Laboratory staff with hand pipettes of the 1 to 200 µl class change the disposable tip after every sample. They need graduated pipette tips, sold as refills of 96 that reload a rack they already own. They must see the liquid and check its level by eye. Tips meet water, buffers, ethanol and bleach, and must arrive free of nucleases.

The tip must fit these neighbours:
- **Pipette nose:** 4.75 mm across its end, widening 0.07 mm per mm, entering 7 mm. Worn noses are up to 0.1 mm slimmer; some makes widen at 5° a side.
- **Ejector sleeve:** bore up to 6.3 mm, stroke 4 mm.
- **Refill wafer:** 4.7 mm holes at 9 mm pitch, edges broken by up to 0.1 mm, with 20 mm free above and 40 mm below.

The maker is a clean-room plastics moulder. Its machines take tools of up to 64 cavities, and nobody may handle single tips.

| Need | Target or limit |
|---|---|
| Yearly volume | 200 million tips |
| Cost, loaded in the wafer | €0.004 a tip at most |
| Plastic thrown away | 0.2 g a tip at most |
| Width | 8 mm at most |
| Air between 200 µl and the nose | 3 mm at least |
| Reach into a tube with a 5 mm mouth | 30 mm at least |
| Level checks | 10, 50 and 100 µl, within 5% |
| Drawing 200 µl of water in 1 s | 0.1 bar suction at most |
| Mounting force | 20 N at most |
| Ejecting force | 12 N at most, also after a hurried 25 N push |
| Worst thrust on the wafer | 60 N, without yielding or passing through |
| Steam sterilising | 121 °C for 20 minutes |

The designer's answer:

**What the tip has to do**

The tip is a socket, a vessel and a nozzle in one. Three loads shape it:
- the nose stretches the socket on every use
- a hard push drives the tip into the wafer with 60 N
- the ejector pushes on the rim

The cost aim of €0.004 rules out anything that adds a second operation.

**Decisions**

1. **One piece, with the seal moulded in.** A separate rubber ring would seal with little force, but it means 200 million more pieces a year and an assembly step. A second material also risks contaminating the sample. The tip's own wall therefore acts as the spring.

2. **Clear medical polypropylene.** It stands 121 °C steam, ethanol and bleach, and it is elastic enough to grip. Polystyrene is clearer but softens near 100 °C. Virgin resin without pigment keeps the liquid visible.

3. **A socket that follows the nose.** The nose measures 4.75 mm at 7 mm depth and widens 0.07 mm per mm, so the bore lies on a cone of 4.75 + 7 × 0.07 = 5.24 mm at the rim. It keeps that taper to 10 mm depth. The first 3 mm flare at 5° a side to a 5.55 mm mouth. This leads the nose in and gives the steep noses a matching seat.

4. **Sealing on a line.** A plain taper needs the whole wall wedged before it seals reliably. Instead, a round bead 0.03 mm high stands in the bore 6.1 mm below the rim. On a seated nose it has 0.06 mm of press on the diameter, while the wall around it has none.
   - The mean hoop strain is at most 0.06 / 4.75 = 1.3%. At a modulus of 1,300 MPa that is about 16 MPa, against a yield of about 33 MPa.
   - A second bead sits at 7.9 mm. A nose 0.1 mm slimmer goes about 0.1 / 0.07 = 1.4 mm deeper, to 8.4 mm, and reaches it.

5. **A thin collar with ribs.** The wall is 0.35 mm at the upper bead. A plain 0.7 mm collar would be simpler, but with twice the wall it would at least double the squeeze. The estimated 12 N mounting force would then pass 20 N. Four lengthwise ribs give back stiffness and carry thrust. Their crests run from 7.0 mm across at the rim to 5.5 mm at the foot.

6. **A collar 16.2 mm long.** The tip hangs on a shoulder at the collar's foot, and the neck below it must enter a 4.7 mm hole.
   - If the collar ended with the socket at 10 mm, the bore there would be 4.54 mm. That leaves no wall inside a 4.5 mm neck.
   - At 16.2 mm the bore has narrowed to 3.91 mm, and the neck keeps a 0.29 mm wall.
   - The neck has 0.1 mm of play a side. The R0.08 mm round under the shoulder stays within that play.

7. **A full shoulder.** The collar is 5.3 mm across at its foot, with a 0.69 mm wall. On a 4.7 mm hole it bears on π/4 × (5.3² − 4.7²) = 4.7 mm², so 60 N gives 13 MPa. With the hole's edge broken by 0.1 mm, 3.2 mm² remain and the pressure is 19 MPa.

8. **A length of 51 mm.** Below the socket the bore tapers evenly to the orifice, and 200 µl stands 12.8 mm below the rim. A 45 mm tip with the same socket and neck wall would save plastic, but its slim part would be only 29.7 mm long, short of the 30 mm reach. At 51 mm the slim part is 34.8 mm.

9. **A thin cone.** Its wall runs from 0.29 mm at the neck to 0.25 mm at the point, which is 0.9 mm across. A 0.5 mm wall round the same bore would add about 72 mm³, or 0.06 g, and break the 0.2 g limit.

10. **A 0.4 mm orifice.** Drawing 200 µl in 1 s gives 200 / 0.126 = 1,590 mm/s, which takes about 0.013 bar. A 0.2 mm hole would need 16 times as much, about 0.2 bar.

11. **Marks as steps.** Ink needs another operation and could reach the sample. Each mark is instead the end of a 0.6 mm band that stands 0.025 mm proud of the cone. The positions come from the bore's volume: 11.7, 22.6 and 29.5 mm above the point for 10, 50 and 100 µl.

12. **A lip for the ejector.** The collar is 6.1 mm across at the top and would slip inside a 6.3 mm sleeve, leaving only the rib ends to push on. A lip 6.5 mm across and 0.4 mm long gives the sleeve a land all round. After normal mounting the grip ends within the first 0.06 / 0.07 = 0.9 mm of the 4 mm stroke.

**Moulding 200 million a year**

- **Tool:** 64 cavities need 3.1 million shots a year. At an estimated 6 s each, that is 5,200 hours. With 32 cavities it would be 10,400 hours, more than a year holds.
- **Outside:** one unsplit cavity per tip, parted at the rim and pulled along the axis. A cavity split lengthwise would allow grooves but leave a seam down the cone. So every step faces the point, and the collar and bands taper by more than 0.5° a side.
- **Ribs:** the flanks lean 12°. As the crest dips toward the point, this lean gives them draft.
- **Bore:** one slender core forms it, with its end piloted in a bush so that it stays central and leaves an open orifice. Air leaves round the pilot.
- **Beads:** they form in grooves in the core and are stripped off. Each stretches by about 0.04 mm, or 0.8%.
- **Gates:** two at the rim, in opposite ribs. They push evenly on the core and leave no mark on wetted faces. The ribs lead melt past the thin seal to the collar's foot.
- **Ejection:** a stripper ring pushes on the flat rim.

**Bought parts**

None. The resin is bought: 200 million × 0.18 g = 36 tonnes a year, before scrap.

**From mould to refill**

1. Mould the tips and strip them from the cores.
2. Take them out by robot and check by camera for bow and flash.
3. Regroup them to 9 mm pitch.
4. Lower them point first into the wafers.
5. Stack and wrap the wafers.

**Check against the brief**

| Target | Verdict |
|---|---|
| 200 million a year | Met on an estimated 6 s cycle |
| €0.004 a tip | Not costed; served by one piece, one material, moulded marks and seal, and 64 cavities. Resin, machine time, tool and loading must be added up before release |
| 0.2 g | Met: 0.18 g |
| 8 mm width | Met: 7.0 mm, leaving 2 mm between neighbours |
| Free room at the wafer | Met: 16.2 mm above, 34.8 mm below |
| 3 mm of air | Met: 5.8 mm on a nominal nose, about 4.4 mm on the slimmest |
| 30 mm reach | Met: 34.8 mm |
| Marks within 5% | Placed by calculation; moulded accuracy and legibility to be tested |
| 0.1 bar suction | To be tested; 0.016 bar for speed and column height, before other losses |
| Mounting, 20 N | To be tested; estimated 12 N on a nominal nose, 8 to 15 N as friction varies. **Missed** on the slimmest nose at 8.4 mm: it presses both beads, about 2 × 12 = 24 N, which the new socket below must cure |
| Ejecting, 12 N | To be tested after normal mounting, estimated 8 N on a nominal nose; **missed** after a 25 N push, and on the slimmest nose at 8.4 mm, with about 2 × 8 = 16 N |
| 60 N on the wafer | To be tested; the shoulder holds by calculation, with 19 MPa at a broken hole edge, but 60 N also wedges the collar deeper onto the nose. **Missed** on yielding: the upper bead is near 28 of 33 MPa after a normal 12 N push and has no margin for five times that |
| 121 °C steam | Material suits; straightness afterwards to be tested |
| Free of nucleases | Not shown; moulding to wrapping must stay in the clean room, and wrapped refills must pass a nuclease assay |

**Trade-offs I accept**

- A 6.3 mm sleeve overlaps the lip by only 0.1 mm a side.
- The tip needs a hole close to the wafer's 4.7 mm. In a 5.8 mm hole the shoulder would pass through and the ribs would jam.

**A socket that still wedges**

- The 2° taper has no stop. A push beyond about 12 N wedges it deeper. After 19 N, ejecting takes about 13 N; after 27 N it takes an estimated 19 N. A stop ledge at 7 mm would shut out the slim noses, which need to go deeper.
- The upper bead's crest is stressed locally to an estimated 28 MPa, close to yield, and flattens a little under a hard push.

Before release, the socket must get a thin sealing lip that takes up the 0.1 mm of wear, with it a stop ledge at 7 mm, and a stronger mouth for the steep noses, which jam in the flare before they reach that ledge. The model doesn't have these three changes yet: it still shows the socket with two beads described above. No tips should be sold until this socket keeps the tip within 0.2 g, strips from its core, mounts within 20 N and passes the 25 N and 60 N pushes on slim, nominal and steep noses.

design.py (build123d, millimetres) builds the pieces and their assembly, and ends with product, the parts list, where each made piece names the folder of its shop programs. Its other words: bodies: what moves as one, the first standing still; order: each copy with the way it comes from, and how far; stands: false if it is held, hung or bolted down; yearly: how many are made in a year; spec: the ratings, loads, sizes and flows of such a product.

FILE: design.py
from math import pi, radians, tan

from build123d import *


# Outside; depths run from the rim toward the point
length = 51
collar_length = 16.2
rim_d = 6.5  # "tip 200" collar size, on a lip that gives the ejector a land all round
lip_depth = 0.4
collar_d = 6.1  # under the lip
waist_d = 5.5  # over the sealing ring, where the wall is kept thin to stretch easily
waist_round = 50  # blends the collar's two tapers
shoulder_d = 5.3  # full between the ribs, to bear the mounting thrust all round
neck_d = 4.5  # hangs in the 4.7 holes of the maker's own refill wafer, not in a "tip hole 200"
neck_round = 0.08  # under the shoulder, within the neck's play in its hole
point_d = 0.9
band_length = 0.6  # neck and graduations: nearly straight bands that end in a fine step
draft = 0.6  # of lip and bands
graduations_ul = (10, 50, 100)

# Ribs: they stiffen the collar and carry the mounting thrust from the lip to the shoulder
rib_count = 4
rib_rim_d = 7.0
rib_shoulder_d = 5.5
rib_root = 0.6
rib_depth = 0.6  # from the crest into the wall
rib_lean = 12
rib_round = 0.15
rib_end_round = 0.08
rib_blend = 0.15

# Bore: "tip 200" socket. A seated "tip cone 200" nose seals on the upper ring with 0.06 of press; the wall only steadies it
socket_d = 5.24  # the standard's 5.2, eased by the nose's 0.04 of press
socket_taper = 0.07  # on the diameter
socket_depth = 10
seat_depth = 7
flare_angle = 5  # a side: leads the nose in, and seats the steepest noses
flare_depth = 3
orifice_d = 0.4
ring_depths = (6.1, 7.9)  # the lower ring seals on slim or worn noses
ring_height = 0.03
ring_width = 0.6

cone_depth = collar_length + band_length
cone_taper = (neck_d - point_d) / (length - collar_length)


def socket_r(depth):
    return (socket_d - socket_taper * depth) / 2


def level(microlitres):
    """Depth of the meniscus below the rim when the cone holds this volume."""
    slope = (socket_r(socket_depth) - orifice_d / 2) / (length - socket_depth)
    r = (3 * slope * microlitres / pi + (orifice_d / 2) ** 3) ** (1 / 3)
    return length - (r - orifice_d / 2) / slope


def cone_r(depth):
    return (point_d + cone_taper * (length - depth)) / 2


def make_tip():
    """Along +z, the rim on z = 0."""
    with BuildPart() as tip:
        # Collar and cone
        with BuildSketch(Plane.XZ) as outline:
            Polygon((0, 0), (collar_d / 2, 0), (waist_d / 2, ring_depths[0]), (shoulder_d / 2, collar_length),
                    (neck_d / 2, collar_length), (point_d / 2, length), (0, length), align=None)
            fillet(outline.vertices().sort_by_distance((waist_d / 2, ring_depths[0]))[0], waist_round)
            fillet(outline.vertices().sort_by_distance((neck_d / 2, collar_length))[0], neck_round)
        revolve(axis=Axis.Z)

        # Ribs, blended into the collar and rounded at their ends
        with BuildPart(mode=Mode.PRIVATE) as rib:
            for depth, crest_d in ((0, rib_rim_d), (collar_length, rib_shoulder_d)):
                with BuildSketch(Plane.XY.offset(depth)) as section:
                    with Locations((0, crest_d / 2)):
                        Trapezoid(rib_root, rib_depth, 90 - rib_lean, align=(Align.CENTER, Align.MAX))
                    fillet(section.vertices().group_by(Axis.Y)[-1], rib_round)
            loft(ruled=True)
        with PolarLocations(0, rib_count):
            add(rib.part)
        roots = [edge for edge in tip.edges(Select.NEW) if edge.length > collar_length / 4]
        fillet(roots, rib_blend)
        with BuildSketch(Plane.XZ):
            with Locations((rib_shoulder_d / 2 - rib_end_round, collar_length - rib_end_round)):
                Rectangle(rib_depth, rib_depth, align=Align.MIN)
                Circle(rib_end_round, mode=Mode.SUBTRACT)
        revolve(axis=Axis.Z, mode=Mode.SUBTRACT)

        # Lip, neck and graduations
        steps = (cone_depth, *map(level, graduations_ul))
        bands = [(0, rim_d / 2, lip_depth)] + [(step - band_length, cone_r(step - band_length), band_length) for step in steps]
        for depth, radius, height in bands:
            with BuildSketch(Plane.XY.offset(depth)):
                Circle(radius)
            extrude(amount=height, taper=draft)

        # Bore, from the flared mouth past the sealing rings to the orifice
        mouth_r = socket_r(flare_depth) + flare_depth * tan(radians(flare_angle))
        with BuildSketch(Plane.XZ):
            with BuildLine():
                wall = Polyline((0, 0), (mouth_r, 0), (socket_r(flare_depth), flare_depth))
                for depth in ring_depths:
                    top, bottom = depth - ring_width / 2, depth + ring_width / 2
                    wall = Line(wall @ 1, (socket_r(top), top))
                    wall = ThreePointArc(wall @ 1, (socket_r(depth) - ring_height, depth), (socket_r(bottom), bottom))
                Polyline(wall @ 1, (socket_r(socket_depth), socket_depth), (orifice_d / 2, length), (0, length), (0, 0))
            make_face()
        revolve(axis=Axis.Z, mode=Mode.SUBTRACT)
    return tip.part


axis_z = rib_rim_d / 2

if __name__ == "__main__":
    assembly = Compound(children=[
        Location((0, 0, axis_z), (0, 90, 0)) * make_tip(),  # Tip-1
    ])

product = {
    "name": "200 µl graduated pipette tip",
    "yearly": 200_000_000,
    "pieces": {"Tip": {"folder": "tip", "material": "PP medical", "finish": "clear"}},
    "bodies": {"tip": ["Tip-1"]},
    "order": [{"put": ["Tip-1"]}],
    "stands": False,  # it hangs in its maker's refill wafer or is held on a pipette
    "spec": {
        "size": [length, rib_rim_d, rib_rim_d],
        "grams": 0.18,
        "mates": [["Tip-1", "tip 200"]],
        "wetted": ["Tip-1"],
        "meets": ["water", "ethanol", "bleach", "autoclave"],
        "range_c": [4, 121],
        # liquid fills the cone and the foot of the collar, and only air passes the mouth
        "flows": [{"of": "water", "bar": 0.1, "in": [length - 0.5, 0, axis_z], "out": [0.5, 0, axis_z], "bore": orifice_d}],
        "acts": [
            {"act": "tip on", "mate": "tip cone 200", "from": 0, "to": seat_depth, "grip": "Tip-1", "at": [0, 0, axis_z + rim_d / 2], "hold": "Tip-1",
             "by": ["Tip-1"], "curve": [[0, 0], [6.1, 0], [6.4, 3], [6.7, 7], [seat_depth, 12]], "source": "worked"},
            # the rack is the maker's own: the shoulder would pass through a "tip hole 200"
            {"act": "lift", "mate": "tip rack", "from": 0, "to": 40, "grip": "Tip-1", "at": [collar_length / 2, 0, axis_z],
             "by": ["weight"], "curve": [[0, 0.002], [40, 0.002]], "source": "worked"},
            {"act": "tip eject", "mate": "tip cone 200", "from": 0, "to": 4, "grip": "Tip-1", "at": [0, 0, axis_z + rim_d / 2],
             "by": ["Tip-1"], "curve": [[0, 0], [0.02, 8], [0.3, 5], [0.6, 2], [0.9, 0], [4, 0]], "source": "worked"},
        ],
    },
}
